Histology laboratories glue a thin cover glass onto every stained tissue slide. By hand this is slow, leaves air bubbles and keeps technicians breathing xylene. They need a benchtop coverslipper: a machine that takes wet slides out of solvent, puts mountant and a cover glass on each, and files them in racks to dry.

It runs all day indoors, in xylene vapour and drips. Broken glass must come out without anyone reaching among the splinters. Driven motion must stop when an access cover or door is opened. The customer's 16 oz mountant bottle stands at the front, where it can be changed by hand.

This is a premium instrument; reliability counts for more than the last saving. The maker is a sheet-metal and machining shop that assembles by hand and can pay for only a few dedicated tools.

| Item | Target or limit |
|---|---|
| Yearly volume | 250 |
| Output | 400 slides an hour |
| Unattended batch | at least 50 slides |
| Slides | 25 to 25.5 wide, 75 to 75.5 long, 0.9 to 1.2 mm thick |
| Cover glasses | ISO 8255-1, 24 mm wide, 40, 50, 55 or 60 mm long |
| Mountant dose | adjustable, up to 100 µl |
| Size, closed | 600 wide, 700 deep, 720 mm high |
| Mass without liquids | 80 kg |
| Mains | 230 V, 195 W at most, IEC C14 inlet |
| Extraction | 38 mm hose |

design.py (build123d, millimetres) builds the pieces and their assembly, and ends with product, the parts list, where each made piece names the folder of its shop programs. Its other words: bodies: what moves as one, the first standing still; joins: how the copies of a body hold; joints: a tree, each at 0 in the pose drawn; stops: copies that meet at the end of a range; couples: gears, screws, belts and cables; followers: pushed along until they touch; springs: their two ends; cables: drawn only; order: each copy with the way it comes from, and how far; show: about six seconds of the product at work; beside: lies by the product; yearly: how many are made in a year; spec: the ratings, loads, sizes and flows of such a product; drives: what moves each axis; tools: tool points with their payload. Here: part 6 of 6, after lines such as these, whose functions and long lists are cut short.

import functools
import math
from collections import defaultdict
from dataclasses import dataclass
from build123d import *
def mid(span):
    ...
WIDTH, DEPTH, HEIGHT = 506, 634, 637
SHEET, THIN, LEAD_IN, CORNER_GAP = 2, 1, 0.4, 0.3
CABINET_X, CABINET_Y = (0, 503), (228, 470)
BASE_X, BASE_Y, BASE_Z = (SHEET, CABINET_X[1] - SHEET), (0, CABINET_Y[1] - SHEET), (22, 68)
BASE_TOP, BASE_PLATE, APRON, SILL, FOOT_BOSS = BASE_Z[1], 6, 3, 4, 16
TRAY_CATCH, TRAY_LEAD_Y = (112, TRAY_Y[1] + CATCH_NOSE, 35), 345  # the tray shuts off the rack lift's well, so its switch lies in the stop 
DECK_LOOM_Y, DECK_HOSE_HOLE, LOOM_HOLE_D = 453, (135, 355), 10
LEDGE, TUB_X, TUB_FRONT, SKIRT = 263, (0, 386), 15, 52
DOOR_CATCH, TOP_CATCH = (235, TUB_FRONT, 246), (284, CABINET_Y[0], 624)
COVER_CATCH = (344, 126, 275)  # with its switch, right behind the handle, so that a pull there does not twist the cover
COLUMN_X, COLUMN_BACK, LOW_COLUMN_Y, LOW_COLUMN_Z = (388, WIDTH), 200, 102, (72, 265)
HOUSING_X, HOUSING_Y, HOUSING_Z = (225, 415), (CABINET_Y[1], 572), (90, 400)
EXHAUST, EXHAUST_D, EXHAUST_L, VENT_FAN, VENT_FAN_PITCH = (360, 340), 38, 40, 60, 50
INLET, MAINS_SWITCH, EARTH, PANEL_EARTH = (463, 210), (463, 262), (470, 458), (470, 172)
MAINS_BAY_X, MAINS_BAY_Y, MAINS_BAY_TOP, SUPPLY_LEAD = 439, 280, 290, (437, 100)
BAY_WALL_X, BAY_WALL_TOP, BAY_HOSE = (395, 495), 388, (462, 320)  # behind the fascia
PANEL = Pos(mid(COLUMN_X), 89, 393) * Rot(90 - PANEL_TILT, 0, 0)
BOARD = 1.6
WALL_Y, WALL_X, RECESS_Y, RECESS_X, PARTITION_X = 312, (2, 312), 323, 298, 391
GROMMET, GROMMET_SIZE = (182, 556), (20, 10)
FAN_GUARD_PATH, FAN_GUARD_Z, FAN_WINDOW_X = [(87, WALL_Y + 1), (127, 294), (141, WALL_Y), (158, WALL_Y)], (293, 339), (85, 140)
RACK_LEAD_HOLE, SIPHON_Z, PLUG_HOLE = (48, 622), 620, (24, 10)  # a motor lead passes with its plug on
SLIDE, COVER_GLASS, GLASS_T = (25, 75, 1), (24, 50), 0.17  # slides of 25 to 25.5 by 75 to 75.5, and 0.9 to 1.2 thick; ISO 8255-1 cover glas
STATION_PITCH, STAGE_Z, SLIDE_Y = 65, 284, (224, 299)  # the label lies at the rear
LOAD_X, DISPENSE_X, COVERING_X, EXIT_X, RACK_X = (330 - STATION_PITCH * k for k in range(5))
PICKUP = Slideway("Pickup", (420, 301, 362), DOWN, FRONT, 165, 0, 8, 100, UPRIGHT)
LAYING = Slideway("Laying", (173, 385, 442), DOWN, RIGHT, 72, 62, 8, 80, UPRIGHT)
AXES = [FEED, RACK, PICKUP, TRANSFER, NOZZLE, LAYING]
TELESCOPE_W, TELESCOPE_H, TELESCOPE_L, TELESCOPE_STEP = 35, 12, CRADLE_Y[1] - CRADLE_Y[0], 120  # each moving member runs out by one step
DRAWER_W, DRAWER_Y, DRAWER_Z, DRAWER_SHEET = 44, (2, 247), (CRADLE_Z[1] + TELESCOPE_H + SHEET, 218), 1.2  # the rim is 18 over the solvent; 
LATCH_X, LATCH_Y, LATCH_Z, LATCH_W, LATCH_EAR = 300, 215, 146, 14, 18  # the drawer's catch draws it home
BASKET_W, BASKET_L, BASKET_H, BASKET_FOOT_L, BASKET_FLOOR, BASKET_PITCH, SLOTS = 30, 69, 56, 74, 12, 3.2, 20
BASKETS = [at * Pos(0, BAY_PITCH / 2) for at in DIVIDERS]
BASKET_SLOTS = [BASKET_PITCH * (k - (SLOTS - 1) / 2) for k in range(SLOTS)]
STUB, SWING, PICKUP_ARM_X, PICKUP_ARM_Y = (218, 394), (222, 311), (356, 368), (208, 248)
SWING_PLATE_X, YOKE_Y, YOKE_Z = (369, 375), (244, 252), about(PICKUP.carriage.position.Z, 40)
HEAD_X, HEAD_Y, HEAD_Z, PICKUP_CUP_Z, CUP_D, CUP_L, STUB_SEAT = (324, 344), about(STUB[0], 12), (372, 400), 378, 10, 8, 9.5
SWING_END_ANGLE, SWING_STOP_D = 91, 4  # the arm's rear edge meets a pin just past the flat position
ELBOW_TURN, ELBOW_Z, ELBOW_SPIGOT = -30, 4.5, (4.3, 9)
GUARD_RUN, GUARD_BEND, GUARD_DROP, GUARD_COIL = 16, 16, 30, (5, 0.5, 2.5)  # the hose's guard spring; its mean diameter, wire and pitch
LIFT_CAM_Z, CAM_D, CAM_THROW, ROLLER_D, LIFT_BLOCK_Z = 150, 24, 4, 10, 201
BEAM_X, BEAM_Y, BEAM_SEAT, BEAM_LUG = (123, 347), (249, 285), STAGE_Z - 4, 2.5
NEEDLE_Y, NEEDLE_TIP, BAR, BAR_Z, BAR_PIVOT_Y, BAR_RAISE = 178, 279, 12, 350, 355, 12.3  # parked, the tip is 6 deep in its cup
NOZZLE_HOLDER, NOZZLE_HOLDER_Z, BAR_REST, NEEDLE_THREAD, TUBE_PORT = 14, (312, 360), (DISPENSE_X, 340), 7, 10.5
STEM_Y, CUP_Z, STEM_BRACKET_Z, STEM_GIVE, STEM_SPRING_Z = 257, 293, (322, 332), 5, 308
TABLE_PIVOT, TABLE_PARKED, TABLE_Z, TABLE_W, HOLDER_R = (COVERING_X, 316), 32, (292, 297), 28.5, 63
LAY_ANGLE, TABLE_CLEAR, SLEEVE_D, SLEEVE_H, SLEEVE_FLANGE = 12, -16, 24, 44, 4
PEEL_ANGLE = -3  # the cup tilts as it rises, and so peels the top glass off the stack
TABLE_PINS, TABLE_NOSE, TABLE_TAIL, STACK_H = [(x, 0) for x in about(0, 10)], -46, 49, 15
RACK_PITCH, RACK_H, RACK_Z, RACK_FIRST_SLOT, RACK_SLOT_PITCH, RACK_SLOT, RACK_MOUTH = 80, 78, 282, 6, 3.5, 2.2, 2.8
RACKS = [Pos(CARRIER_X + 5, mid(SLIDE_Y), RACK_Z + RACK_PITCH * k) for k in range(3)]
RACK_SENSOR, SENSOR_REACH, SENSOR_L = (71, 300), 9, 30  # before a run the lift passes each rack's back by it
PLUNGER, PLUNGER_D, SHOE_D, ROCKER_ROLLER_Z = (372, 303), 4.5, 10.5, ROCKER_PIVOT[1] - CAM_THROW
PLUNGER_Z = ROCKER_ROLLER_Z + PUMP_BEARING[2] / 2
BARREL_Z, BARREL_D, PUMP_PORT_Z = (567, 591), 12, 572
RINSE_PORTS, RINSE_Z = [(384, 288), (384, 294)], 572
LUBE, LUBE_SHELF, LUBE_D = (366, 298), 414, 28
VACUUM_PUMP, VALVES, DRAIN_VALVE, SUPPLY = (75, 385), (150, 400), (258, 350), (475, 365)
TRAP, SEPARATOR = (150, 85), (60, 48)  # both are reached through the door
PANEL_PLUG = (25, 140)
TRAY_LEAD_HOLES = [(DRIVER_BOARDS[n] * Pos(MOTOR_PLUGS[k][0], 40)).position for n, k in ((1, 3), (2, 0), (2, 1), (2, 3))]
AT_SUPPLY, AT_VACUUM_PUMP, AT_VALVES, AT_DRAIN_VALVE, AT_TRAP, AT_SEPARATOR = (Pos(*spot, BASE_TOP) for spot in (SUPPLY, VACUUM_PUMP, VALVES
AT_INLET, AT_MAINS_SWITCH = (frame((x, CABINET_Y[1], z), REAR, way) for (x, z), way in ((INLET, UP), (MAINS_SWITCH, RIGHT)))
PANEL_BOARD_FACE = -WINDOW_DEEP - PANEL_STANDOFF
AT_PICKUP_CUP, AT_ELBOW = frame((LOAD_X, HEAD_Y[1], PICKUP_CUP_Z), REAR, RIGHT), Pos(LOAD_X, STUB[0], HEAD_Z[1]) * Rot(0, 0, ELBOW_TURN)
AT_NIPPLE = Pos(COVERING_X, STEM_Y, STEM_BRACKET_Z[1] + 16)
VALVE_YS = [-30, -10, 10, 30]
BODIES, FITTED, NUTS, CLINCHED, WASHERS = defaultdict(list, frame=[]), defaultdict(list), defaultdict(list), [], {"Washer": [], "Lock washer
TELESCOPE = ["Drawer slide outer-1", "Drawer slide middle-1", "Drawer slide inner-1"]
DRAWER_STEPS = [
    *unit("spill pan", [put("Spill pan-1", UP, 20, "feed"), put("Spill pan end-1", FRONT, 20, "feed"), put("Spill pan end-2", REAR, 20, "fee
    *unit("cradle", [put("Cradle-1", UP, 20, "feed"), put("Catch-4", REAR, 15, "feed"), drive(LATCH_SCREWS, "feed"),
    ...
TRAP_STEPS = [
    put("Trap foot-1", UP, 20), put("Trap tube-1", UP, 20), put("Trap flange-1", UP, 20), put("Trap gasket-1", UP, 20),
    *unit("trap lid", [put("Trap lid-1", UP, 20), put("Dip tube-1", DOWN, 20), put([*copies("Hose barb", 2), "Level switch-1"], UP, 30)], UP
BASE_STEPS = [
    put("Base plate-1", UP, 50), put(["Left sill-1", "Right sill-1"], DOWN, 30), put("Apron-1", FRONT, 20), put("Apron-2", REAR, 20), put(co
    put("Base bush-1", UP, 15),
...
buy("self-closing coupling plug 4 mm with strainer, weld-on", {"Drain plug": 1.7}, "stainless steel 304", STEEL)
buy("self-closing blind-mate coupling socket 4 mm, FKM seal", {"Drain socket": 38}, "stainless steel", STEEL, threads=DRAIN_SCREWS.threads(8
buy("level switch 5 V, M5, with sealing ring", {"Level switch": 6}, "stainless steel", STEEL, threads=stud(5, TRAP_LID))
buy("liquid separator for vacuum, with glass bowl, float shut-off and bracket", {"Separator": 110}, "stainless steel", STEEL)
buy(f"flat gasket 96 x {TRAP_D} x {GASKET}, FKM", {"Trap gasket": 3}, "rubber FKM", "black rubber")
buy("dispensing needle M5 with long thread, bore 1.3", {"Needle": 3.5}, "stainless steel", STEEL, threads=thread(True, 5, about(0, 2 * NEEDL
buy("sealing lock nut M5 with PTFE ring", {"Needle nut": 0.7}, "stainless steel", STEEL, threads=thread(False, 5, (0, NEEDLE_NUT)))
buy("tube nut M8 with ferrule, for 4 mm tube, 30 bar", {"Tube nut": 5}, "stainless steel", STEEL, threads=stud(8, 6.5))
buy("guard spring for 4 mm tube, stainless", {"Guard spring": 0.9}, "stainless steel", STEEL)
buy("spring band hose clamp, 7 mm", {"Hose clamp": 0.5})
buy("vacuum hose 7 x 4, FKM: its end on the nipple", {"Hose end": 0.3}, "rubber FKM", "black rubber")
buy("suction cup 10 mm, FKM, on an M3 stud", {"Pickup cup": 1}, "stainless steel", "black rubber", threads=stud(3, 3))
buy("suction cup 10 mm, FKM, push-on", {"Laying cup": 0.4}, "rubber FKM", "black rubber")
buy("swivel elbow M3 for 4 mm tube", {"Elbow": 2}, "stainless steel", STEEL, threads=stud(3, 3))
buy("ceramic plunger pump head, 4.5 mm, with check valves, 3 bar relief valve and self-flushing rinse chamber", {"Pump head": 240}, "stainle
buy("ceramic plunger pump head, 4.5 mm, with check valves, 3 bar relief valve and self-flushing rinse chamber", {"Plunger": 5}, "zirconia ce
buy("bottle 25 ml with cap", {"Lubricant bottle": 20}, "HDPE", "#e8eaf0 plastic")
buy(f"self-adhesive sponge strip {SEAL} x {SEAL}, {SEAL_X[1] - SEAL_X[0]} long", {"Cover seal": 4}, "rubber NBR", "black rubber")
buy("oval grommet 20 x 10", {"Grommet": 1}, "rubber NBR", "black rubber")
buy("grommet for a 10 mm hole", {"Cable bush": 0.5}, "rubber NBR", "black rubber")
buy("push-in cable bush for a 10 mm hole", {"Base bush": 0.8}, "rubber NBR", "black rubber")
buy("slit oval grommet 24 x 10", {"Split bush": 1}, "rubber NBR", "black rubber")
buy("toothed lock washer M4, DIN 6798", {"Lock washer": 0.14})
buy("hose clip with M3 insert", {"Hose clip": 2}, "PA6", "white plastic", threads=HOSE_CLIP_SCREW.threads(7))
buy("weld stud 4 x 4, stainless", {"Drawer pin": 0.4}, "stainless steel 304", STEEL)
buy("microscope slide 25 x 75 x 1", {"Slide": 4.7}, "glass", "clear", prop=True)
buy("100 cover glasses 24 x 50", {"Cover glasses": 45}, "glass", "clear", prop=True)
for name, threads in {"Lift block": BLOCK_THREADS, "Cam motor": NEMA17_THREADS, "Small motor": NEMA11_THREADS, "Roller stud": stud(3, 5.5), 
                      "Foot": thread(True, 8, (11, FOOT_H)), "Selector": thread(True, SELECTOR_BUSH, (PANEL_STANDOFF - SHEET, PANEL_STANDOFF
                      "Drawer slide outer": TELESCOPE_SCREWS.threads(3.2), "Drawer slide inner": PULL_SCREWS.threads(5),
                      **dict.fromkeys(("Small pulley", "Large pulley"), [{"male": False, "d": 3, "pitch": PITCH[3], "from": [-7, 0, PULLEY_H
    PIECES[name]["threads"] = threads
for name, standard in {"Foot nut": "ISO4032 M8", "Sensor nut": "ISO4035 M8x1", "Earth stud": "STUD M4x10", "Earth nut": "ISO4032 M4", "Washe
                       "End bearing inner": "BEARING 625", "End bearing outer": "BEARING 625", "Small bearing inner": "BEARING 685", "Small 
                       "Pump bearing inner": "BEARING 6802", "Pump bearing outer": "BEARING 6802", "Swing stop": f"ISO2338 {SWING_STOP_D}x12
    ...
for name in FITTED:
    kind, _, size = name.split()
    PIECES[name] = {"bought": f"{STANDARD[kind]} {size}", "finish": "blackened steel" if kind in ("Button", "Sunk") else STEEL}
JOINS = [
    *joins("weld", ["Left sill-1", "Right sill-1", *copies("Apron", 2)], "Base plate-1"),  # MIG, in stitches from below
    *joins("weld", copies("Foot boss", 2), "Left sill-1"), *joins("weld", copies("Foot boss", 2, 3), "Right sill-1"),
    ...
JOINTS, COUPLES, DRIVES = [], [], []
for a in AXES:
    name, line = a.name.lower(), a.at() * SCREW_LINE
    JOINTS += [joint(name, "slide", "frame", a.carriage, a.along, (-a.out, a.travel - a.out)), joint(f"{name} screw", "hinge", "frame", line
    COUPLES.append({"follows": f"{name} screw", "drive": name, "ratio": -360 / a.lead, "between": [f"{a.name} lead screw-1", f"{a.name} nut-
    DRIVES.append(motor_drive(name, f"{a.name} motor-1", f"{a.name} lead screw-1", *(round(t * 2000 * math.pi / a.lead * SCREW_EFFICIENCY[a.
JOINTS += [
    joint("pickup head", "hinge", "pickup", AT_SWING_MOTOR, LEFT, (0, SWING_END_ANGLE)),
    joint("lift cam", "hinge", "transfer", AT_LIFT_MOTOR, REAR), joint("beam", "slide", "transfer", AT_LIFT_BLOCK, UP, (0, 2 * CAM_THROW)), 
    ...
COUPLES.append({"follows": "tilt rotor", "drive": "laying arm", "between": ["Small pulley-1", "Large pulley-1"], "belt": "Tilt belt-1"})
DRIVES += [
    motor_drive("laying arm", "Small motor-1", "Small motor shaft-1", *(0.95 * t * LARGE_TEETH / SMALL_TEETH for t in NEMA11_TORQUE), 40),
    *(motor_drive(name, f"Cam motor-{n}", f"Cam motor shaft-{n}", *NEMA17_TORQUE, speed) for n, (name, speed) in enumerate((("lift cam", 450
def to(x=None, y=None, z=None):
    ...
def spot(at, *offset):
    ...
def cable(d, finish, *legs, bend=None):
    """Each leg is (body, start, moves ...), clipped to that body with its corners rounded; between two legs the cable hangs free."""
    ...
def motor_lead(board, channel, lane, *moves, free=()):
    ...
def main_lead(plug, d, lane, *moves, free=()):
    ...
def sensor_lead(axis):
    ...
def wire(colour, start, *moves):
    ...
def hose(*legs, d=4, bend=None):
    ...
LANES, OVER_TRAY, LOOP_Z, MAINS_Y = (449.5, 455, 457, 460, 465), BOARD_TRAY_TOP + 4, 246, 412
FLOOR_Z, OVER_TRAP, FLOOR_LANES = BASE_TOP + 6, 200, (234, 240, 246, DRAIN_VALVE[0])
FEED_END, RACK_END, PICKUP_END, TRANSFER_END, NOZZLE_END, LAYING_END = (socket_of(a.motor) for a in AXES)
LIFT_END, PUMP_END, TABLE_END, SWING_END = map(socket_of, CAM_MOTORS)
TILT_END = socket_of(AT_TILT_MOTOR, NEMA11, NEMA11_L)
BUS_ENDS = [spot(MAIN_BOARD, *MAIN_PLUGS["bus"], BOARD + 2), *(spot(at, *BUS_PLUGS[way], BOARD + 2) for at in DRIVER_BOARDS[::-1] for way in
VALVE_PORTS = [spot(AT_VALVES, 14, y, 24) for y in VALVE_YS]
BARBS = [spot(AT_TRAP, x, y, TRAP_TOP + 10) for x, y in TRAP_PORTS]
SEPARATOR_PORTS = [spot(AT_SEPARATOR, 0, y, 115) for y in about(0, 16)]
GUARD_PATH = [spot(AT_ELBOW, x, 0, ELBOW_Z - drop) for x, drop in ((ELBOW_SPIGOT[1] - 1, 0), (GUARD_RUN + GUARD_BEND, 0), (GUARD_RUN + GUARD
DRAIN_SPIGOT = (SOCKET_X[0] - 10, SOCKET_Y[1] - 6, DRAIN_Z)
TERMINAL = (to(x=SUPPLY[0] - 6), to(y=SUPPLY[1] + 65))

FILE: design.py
# Rails: mains 115/230 V 1.7 A from the fused inlet through the rocker switch to the supply, all under the mains cover; earth to its own screw in the base and its own stud in the rear panel;
#   24 V 6.5 A from the supply to the main board; 24 V 4.5 A motor rail from the main board's two relays down the bus jumpers;
#   24 V 0.5 A, unswitched, down the same jumpers to each driver board's own 5 V converter; 5 V 1 A from the main board's converter for the controller and the panel.
# Stop: the stop key's closed contact and the reed switches of door, cover and debris tray lie in series in the coil circuit of both relays, so that each cuts the motor rail by itself, and leaves the logic alive.
#   The first relay holds itself, and stays out until the controller starts it anew; it charges the rail through a resistor, which the second relay then bridges. Each coil has a transistor of its own.
# Motors, each on a DRV8825 (1.5 A a phase without a heat sink) with one seven-core lead that also carries its home or index sensor; no brakes, the steppers hold by current:
#   lower driver board: feed, lift cam, table, transfer; middle: nozzle, pickup, pickup head, laying arm; upper: laying, pump, (spare), rack.
# Main board outputs: vacuum pump 0.5 A (vacuum), four valves 0.1 A each (valves), drain valve 0.13 A (drain), ventilation fan (vent), drying fan (dryer).
# Main board inputs: two vacuum switches, which tell whether a cup holds its slide or glass (valves), trap level (level), door, cover and debris tray (door, cover, tray), racks in place (rack);
#   drawer home (drawer), without which neither feed nor pickup moves; fan tacho, through a blocking diode (vent); keys, selectors and display (panel).
CABLES = [
    motor_lead(0, 0, LANES[2], to(z=FEED_END[2]), to(x=299), to(y=110), to(x=FEED_END[0], y=70), FEED_END),
    motor_lead(0, 1, LANES[2], to(z=165), to(y=330), to(y=290, z=120), free=[("transfer", (*LIFT_END[:2], 105), LIFT_END)]),
    motor_lead(0, 2, LANES[2], to(z=TABLE_END[2]), to(y=422), to(x=TABLE_END[0]), TABLE_END),
    motor_lead(0, 3, LANES[2], to(z=TRANSFER_END[2]), to(y=380), to(x=TRANSFER_END[0], y=330), TRANSFER_END),
    motor_lead(1, 0, LANES[0], to(x=310), to(z=320), to(y=NOZZLE_END[1]), to(z=NOZZLE_END[2]), NOZZLE_END),
    motor_lead(1, 1, LANES[1], to(x=465), to(y=PICKUP_END[1], z=PICKUP_END[2]), PICKUP_END),
    motor_lead(1, 2, LANES[3], to(x=487), to(y=MAINS_BAY_Y - 15), to(z=LOOP_Z), to(y=200), free=[("pickup", (SWING_END[0], 182, SWING_END[2]), SWING_END)]),
    motor_lead(1, 3, LANES[0], to(z=TRAY_LEAD_HOLES[0].Z), to(y=370), free=[("laying", (*TILT_END[:2], 380), TILT_END)]),
    motor_lead(2, 0, LANES[0], to(z=TRAY_LEAD_HOLES[1].Z), to(y=LAYING_END[1] - 9), LAYING_END),
    motor_lead(2, 1, LANES[0], to(z=TRAY_LEAD_HOLES[2].Z), to(y=385), to(x=PUMP_END[0], z=PUMP_END[2]), PUMP_END),
    motor_lead(2, 3, LANES[0], to(z=TRAY_LEAD_HOLES[3].Z), to(y=360), to(x=RACK_LEAD_HOLE[0], z=RACK_LEAD_HOLE[1]), to(y=RACK_END[1] + 6)),
    *map(sensor_lead, AXES),
    *(cable(5.5, "grey plastic", ("frame", a, to(y=LANES[1]), to(z=b[2]), b)) for a, b in zip(BUS_ENDS[::2], BUS_ENDS[1::2])),
    main_lead("supply", 5, LANES[4], to(x=414), to(z=135), to(None, *SUPPLY_LEAD), to(x=SUPPLY[0] + 3)),
    main_lead("level", 2.5, LANES[4], to(z=140), to(x=FLOOR_LANES[0]), to(y=425), to(z=FLOOR_Z), to(y=BARBS[2][1]), to(z=OVER_TRAP), to(x=BARBS[2][0]), to(z=BARBS[2][2] - 4)),
    main_lead("valves", 4, LANES[4], to(z=105), to(y=VALVES[1] + 37)),
    main_lead("vacuum", 3, LANES[4], to(z=90), to(y=VACUUM_PUMP[1] + 39)),
    main_lead("door", 2.5, LANES[4], to(z=178), to(y=400), to(x=122, y=335), to(y=130), to(z=DOOR_CATCH[2]), to(DOOR_CATCH[0], 60), to(y=TUB_FRONT + 11)),
    main_lead("cover", 2.5, LANES[4], to(z=178), to(y=400), to(x=128, y=335), to(y=COVER_CATCH[1] + 21), to(z=LEDGE - 9), to(x=COVER_CATCH[0]), to(z=COVER_CATCH[2]), to(y=COVER_CATCH[1] + 11)),
    main_lead("tray", 2.5, LANES[4], to(z=96), to(y=TRAY_LEAD_Y), to(z=TRAY_CATCH[2]), to(y=TRAY_CATCH[1] + 11)),
    main_lead("drawer", 2.5, LANES[4], to(z=128), to(x=272), to(y=420), to(z=150), free=[("feed", (LATCH_X, LATCH_Y + 27, LATCH_Z + 20), to(z=LATCH_Z), to(y=LATCH_Y + 14))]),
    main_lead("drain", 2.5, LANES[4], to(z=84), to(x=DRAIN_VALVE[0] + 22), to(y=DRAIN_VALVE[1]), to(z=BASE_TOP + 36), to(x=DRAIN_VALVE[0] + 8)),
    main_lead("vent", 2.5, LANES[2], to(x=318), to(z=382), to(y=HOUSING_Y[1] - 15), to(z=360), to(x=EXHAUST[0] - VENT_FAN / 2 + 1)),
    main_lead("dryer", 2.5, LANES[0], to(z=OVER_TRAY), to(y=WALL_Y + 8), to(z=FAN_GUARD_Z[1] + 8), to(y=WALL_Y + 4, z=FAN_GUARD_Z[1] - 6)),
    main_lead("rack", 2.5, LANES[0], to(z=OVER_TRAY), to(y=350), to(z=RACK_SENSOR[1]), to(y=WALL_Y + SENSOR_L - SENSOR_REACH - 2)),
    main_lead("panel", 5, LANES[0], to(x=mid(COLUMN_X) + PANEL_PLUG[0]), to(y=300), spot(PANEL, *PANEL_PLUG, -90), spot(PANEL, *PANEL_PLUG, PANEL_BOARD_FACE - BOARD - 2)),
    wire("brown", spot(AT_INLET, 7, 3, -44), to(y=MAINS_Y), to(z=MAINS_SWITCH[1]), to(y=CABINET_Y[1] - 16)),
    wire("brown", spot(AT_MAINS_SWITCH, -3, 0, -16), to(y=442), to(x=444), to(z=148), *TERMINAL),
    wire("blue", spot(AT_INLET, -7, 3, -44), to(y=MAINS_Y), to(x=448), to(z=138), to(y=442), *TERMINAL),
    wire("#7fb53a", spot(AT_INLET, 0, 12, -44), to(y=MAINS_Y), to(x=492), to(z=PANEL_EARTH[1]), to(y=456), to(x=PANEL_EARTH[0] + 3), to(y=BASE_Y[1] - 1.5)),
    wire("#7fb53a", (EARTH[0] - 4, EARTH[1], BASE_TOP + 1.5), to(x=448), to(z=128), to(y=440), *TERMINAL),
    wire("#7fb53a", (EARTH[0], EARTH[1] + 4, BASE_TOP + 1.5), to(z=110), to(PANEL_EARTH[0], BASE_Y[1] - 1.5, 145), to(z=PANEL_EARTH[1] - 4)),
    # Vacuum: pump to valves. A 3/2 valve for each cup joins it to the suction or the vent; a third joins the trap to the suction or, at rest, to the pump's outlet,
    #   which the 2/2 valve leaves open to the vent. The drain valve, between trap and drawer, is shut without current, so the trough cannot siphon.
    #   To draw off 0.49 l (the trap holds 0.53 l to its level switch): trap valve and drain valve on. To blow it back through the dip tube: 2/2 valve and drain valve on,
    #   while the pump breathes through the laying cup. The wet pickup cup draws through the separator, and the vent is led to the ventilation fan
    hose(("frame", spot(AT_VACUUM_PUMP, 0, -28, 74), to(z=158), to(x=106), to(y=VALVES[1], z=BASE_TOP + 7), to(x=VALVES[0] - 26))),
    hose(("frame", spot(AT_VACUUM_PUMP, 0, -8, 74), to(z=160), to(*VALVE_PORTS[3][:2]), VALVE_PORTS[3])),
    hose(("frame", VALVE_PORTS[1], to(z=125), to(x=FLOOR_LANES[1]), to(z=FLOOR_Z), to(y=BARBS[0][1]), to(z=OVER_TRAP), to(x=BARBS[0][0]), BARBS[0])),
    hose(("frame", BARBS[1], to(z=OVER_TRAP), to(x=FLOOR_LANES[3]), to(z=FLOOR_Z), to(y=DRAIN_VALVE[1] - 20))),
    hose(("frame", (DRAIN_VALVE[0], DRAIN_VALVE[1] + 20, FLOOR_Z), to(y=420), to(z=120)), ("feed", (DRAIN_SPIGOT[0] - 10, *DRAIN_SPIGOT[1:]), DRAIN_SPIGOT)),
    hose(("frame", VALVE_PORTS[2], to(z=125), to(x=FLOOR_LANES[2]), to(z=FLOOR_Z), to(y=SEPARATOR_PORTS[0][1]), to(z=230), to(x=SEPARATOR[0]), SEPARATOR_PORTS[0])),
    hose(("pickup head", *GUARD_PATH), ("pickup", (mid(SWING_PLATE_X), 197, 300), to(z=285)),
         ("frame", (mid(SWING_PLATE_X), 140, 200), to(z=245), to(x=SEPARATOR[0]), to(y=SEPARATOR_PORTS[1][1]), SEPARATOR_PORTS[1]), bend=GUARD_BEND),
    hose(("frame", spot(AT_VALVES, 26, VALVE_YS[-1] + 8, 7), to(x=238), to(z=105), to(y=528), to(z=EXHAUST[1] - 10), to(x=EXHAUST[0] - 24), to(y=HOUSING_Y[1] - SHEET - 24))),
    cable(7, "black rubber", ("frame", VALVE_PORTS[0], to(z=115), to(*DECK_HOSE_HOLE, 160), to(z=350), to(GROMMET[0] - 20, WALL_Y + 8, 385), to(x=GROMMET[0], z=410), to(z=465), to(y=345, z=510),
                              to(z=GROMMET[1]), to(y=280), to(x=184, z=470)), ("stem", spot(AT_NIPPLE, 0, 0, 20), spot(AT_NIPPLE, 0, 0, 7))),
    # Mountant: from the bottle bay to the pump, and pump to needle; the bottle and its siphon pipe are the user's and are left out
    hose(("frame", (BAY_HOSE[0], 85, 260), to(z=BAY_HOSE[1]), to(y=165), to(y=240, z=450), to(z=SIPHON_Z), to(y=PLUNGER[1]), to(x=PLUNGER[0]), to(z=BARREL_Z[1] + 4))),
    hose(("frame", (PLUNGER[0] - 11, PLUNGER[1], PUMP_PORT_Z), to(x=262, y=290, z=565), to(x=258, y=268, z=490)), ("nozzle bar", (DISPENSE_X, NEEDLE_Y, 378), to(z=NOZZLE_HOLDER_Z[1] - TUBE_PORT + 1)), bend=55),
    # Each stroke of the plunger draws xylene from the small bottle through the head's rinse chamber, and sends it back
    *(hose(("frame", (LUBE[0] + 4, y, LUBE_SHELF + 58), to(z=484), to(x=x, z=500), to(z=RINSE_Z + 2)), d=2) for x, y in RINSE_PORTS)]

PICK_FEED = HEAD_Y[1] + CUP_L + SLIDE[2] / 2 - BASKETS[0].position.Y - BASKET_SLOTS[0]  # brings the first slide to the cup
PICK_GLASS = CUP_Z - (TABLE_Z[1] + STACK_H)  # sets the laying cup on a full stack
LAY_DOWN = CUP_Z - GLASS_T - SLIDE[2] - STAGE_Z  # lands the glass's front edge on the slide
SET_DOWN = SWING[1] - (HEAD_Y[1] + CUP_L + SLIDE[2] - SWING[0]) - STAGE_Z  # lowers the swung slide onto the first station
TOP_SLOT = RACKS[-1].position.Z + RACK_FIRST_SLOT + RACK_SLOT_PITCH * (SLOTS - 1) - (BEAM_SEAT + 2 * CAM_THROW + 0.7)  # the racks fill from the top down
product = {
    "name": "Glass coverslipper", "yearly": 250,

    "pieces": PIECES, "bodies": dict(BODIES), "joins": JOINS, "joints": JOINTS, "couples": COUPLES, "drives": DRIVES,
    "followers": [{"joint": "beam", "between": ["Roller-1", "Eccentric-1"], "toward": -1}, {"joint": "rocker", "between": ["Pump rocker-1", "Pump bearing outer-1"], "toward": -1},
                  {"joint": "plunger", "between": ["Plunger shoe-1", "Pump bearing outer-2"], "toward": -1}, {"joint": "nozzle bar", "between": ["Small bearing outer-3", "Nozzle ramp-1"], "toward": -1}],
    "springs": [{"copy": "Stem spring-1", "from": ["stem", [COVERING_X, STEM_Y, STEM_SPRING_Z]], "to": ["laying arm", [COVERING_X, STEM_Y, STEM_BRACKET_Z[0]]]},
                {"copy": "Plunger spring-1", "from": ["plunger", [*PLUNGER, PLUNGER_Z + 3]], "to": ["frame", [*PLUNGER, BARREL_Z[0]]]}],
    "stops": [{"joint": "stem", "at": 0, "between": ["Stem collar-1", "Stem bracket-1"]}, {"joint": "stem", "at": STEM_GIVE, "between": ["Stem-1", "Stem bracket-1"]},
              {"joint": "nozzle bar", "at": 0, "between": ["Nozzle bar-1", "Rest pin-1"]}, {"joint": "nozzle bar", "at": BAR_RAISE, "between": ["Nozzle bar-1", "Nozzle riser-1"]},
              {"joint": "door", "at": 0, "between": ["Door skin-1", "Catch-1"]}, {"joint": "cover", "at": 0, "between": ["Handle strike-1", "Catch-2"]},
              {"joint": "pickup head", "at": SWING_END_ANGLE, "between": ["Pickup arm-1", "Swing stop-1"]},
              *({"joint": name, "at": at, "between": TELESCOPE[k:k + 2]} for k, name in enumerate(("drawer runner", "drawer")) for at in (0, TELESCOPE_STEP)),
              {"joint": "debris tray", "at": 0, "between": ["Debris tray-1", "Apron-1"]}],
    "tools": [{"on": "Pickup cup-1", "at": [LOAD_X, HEAD_Y[1] + CUP_L, PICKUP_CUP_Z], "payload_kg": 0.005}, {"on": "Laying cup-1", "at": [COVERING_X, STEM_Y, CUP_Z], "payload_kg": 0.001},
              {"on": "Walking beam-1", "at": [mid(BEAM_X), mid(SLIDE_Y), BEAM_SEAT], "payload_kg": 0.02}, {"on": "Rack comb-2", "at": [RACK_X, mid(SLIDE_Y), RACK_Z + 1.5 * RACK_PITCH], "payload_kg": 0.32},
              {"on": "Drawer trough-1", "at": [LOAD_X, mid(DRAWER_Y), mid(DRAWER_Z)], "payload_kg": 0.8}],
    "cables": CABLES, "order": ORDER, "beside": ["Siphon guide-1"],
    "show": [
        {"move": {"feed": PICK_FEED + 2, "laying": -LAYING.out, "rack": TOP_SLOT}, "seconds": 1},
        {"move": {"pickup": PICKUP.travel, "table": TABLE_PARKED, "nozzle": -98}, "seconds": 0.9},
        {"move": {"feed": PICK_FEED, "laying": PICK_GLASS, "nozzle": -56, "pump cam": 180}, "seconds": 0.6},
        {"move": {"laying arm": PEEL_ANGLE, "laying": PICK_GLASS - 4}, "seconds": 0.3},
        {"move": {"pickup": 0, "laying": -LAYING.out, "nozzle": 0, "pump cam": 360}, "seconds": 0.8},
        {"move": {"pickup head": 90, "table": TABLE_CLEAR, "laying arm": LAY_ANGLE}, "seconds": 0.6},
        {"move": {"pickup": SET_DOWN, "laying": LAY_DOWN}, "seconds": 0.6},
        {"move": {"laying arm": 0}, "seconds": 0.5},
        {"move": {"pickup": 0, "laying": -LAYING.out}, "seconds": 0.4},
        {"move": {"lift cam": 180, "pickup head": 0}, "seconds": 0.4},
        {"move": {"transfer": -STATION_PITCH}, "seconds": 0.5},
        {"move": {"lift cam": 360}, "seconds": 0.3},
        {"move": {"transfer": 0, "table": 0, "rack": TOP_SLOT - RACK_SLOT_PITCH}, "seconds": 0.5},
        {"move": {"cover": 100}, "seconds": 0.8}],
    "spec": {"size": [WIDTH, DEPTH, HEIGHT], "grams": 69000, "volts": 230, "watts": 195,
             "flows": [{"of": "xylene", "bar": 1, "in": [DISPENSE_X, NEEDLE_Y, NOZZLE_HOLDER_Z[1] + 1], "out": [DISPENSE_X, NEEDLE_Y, NEEDLE_TIP + 1], "bore": 1},
                       {"of": "air", "bar": 0.6, "in": [COVERING_X, STEM_Y, CUP_Z + 1], "out": [COVERING_X, STEM_Y, STEM_BRACKET_Z[1] + 23], "bore": 2},
                       {"of": "air", "bar": 0.6, "in": list(spot(AT_PICKUP_CUP, 0, 0, 7)), "out": list(spot(AT_ELBOW, 8, 0, ELBOW_Z)), "bore": 1}]},
}
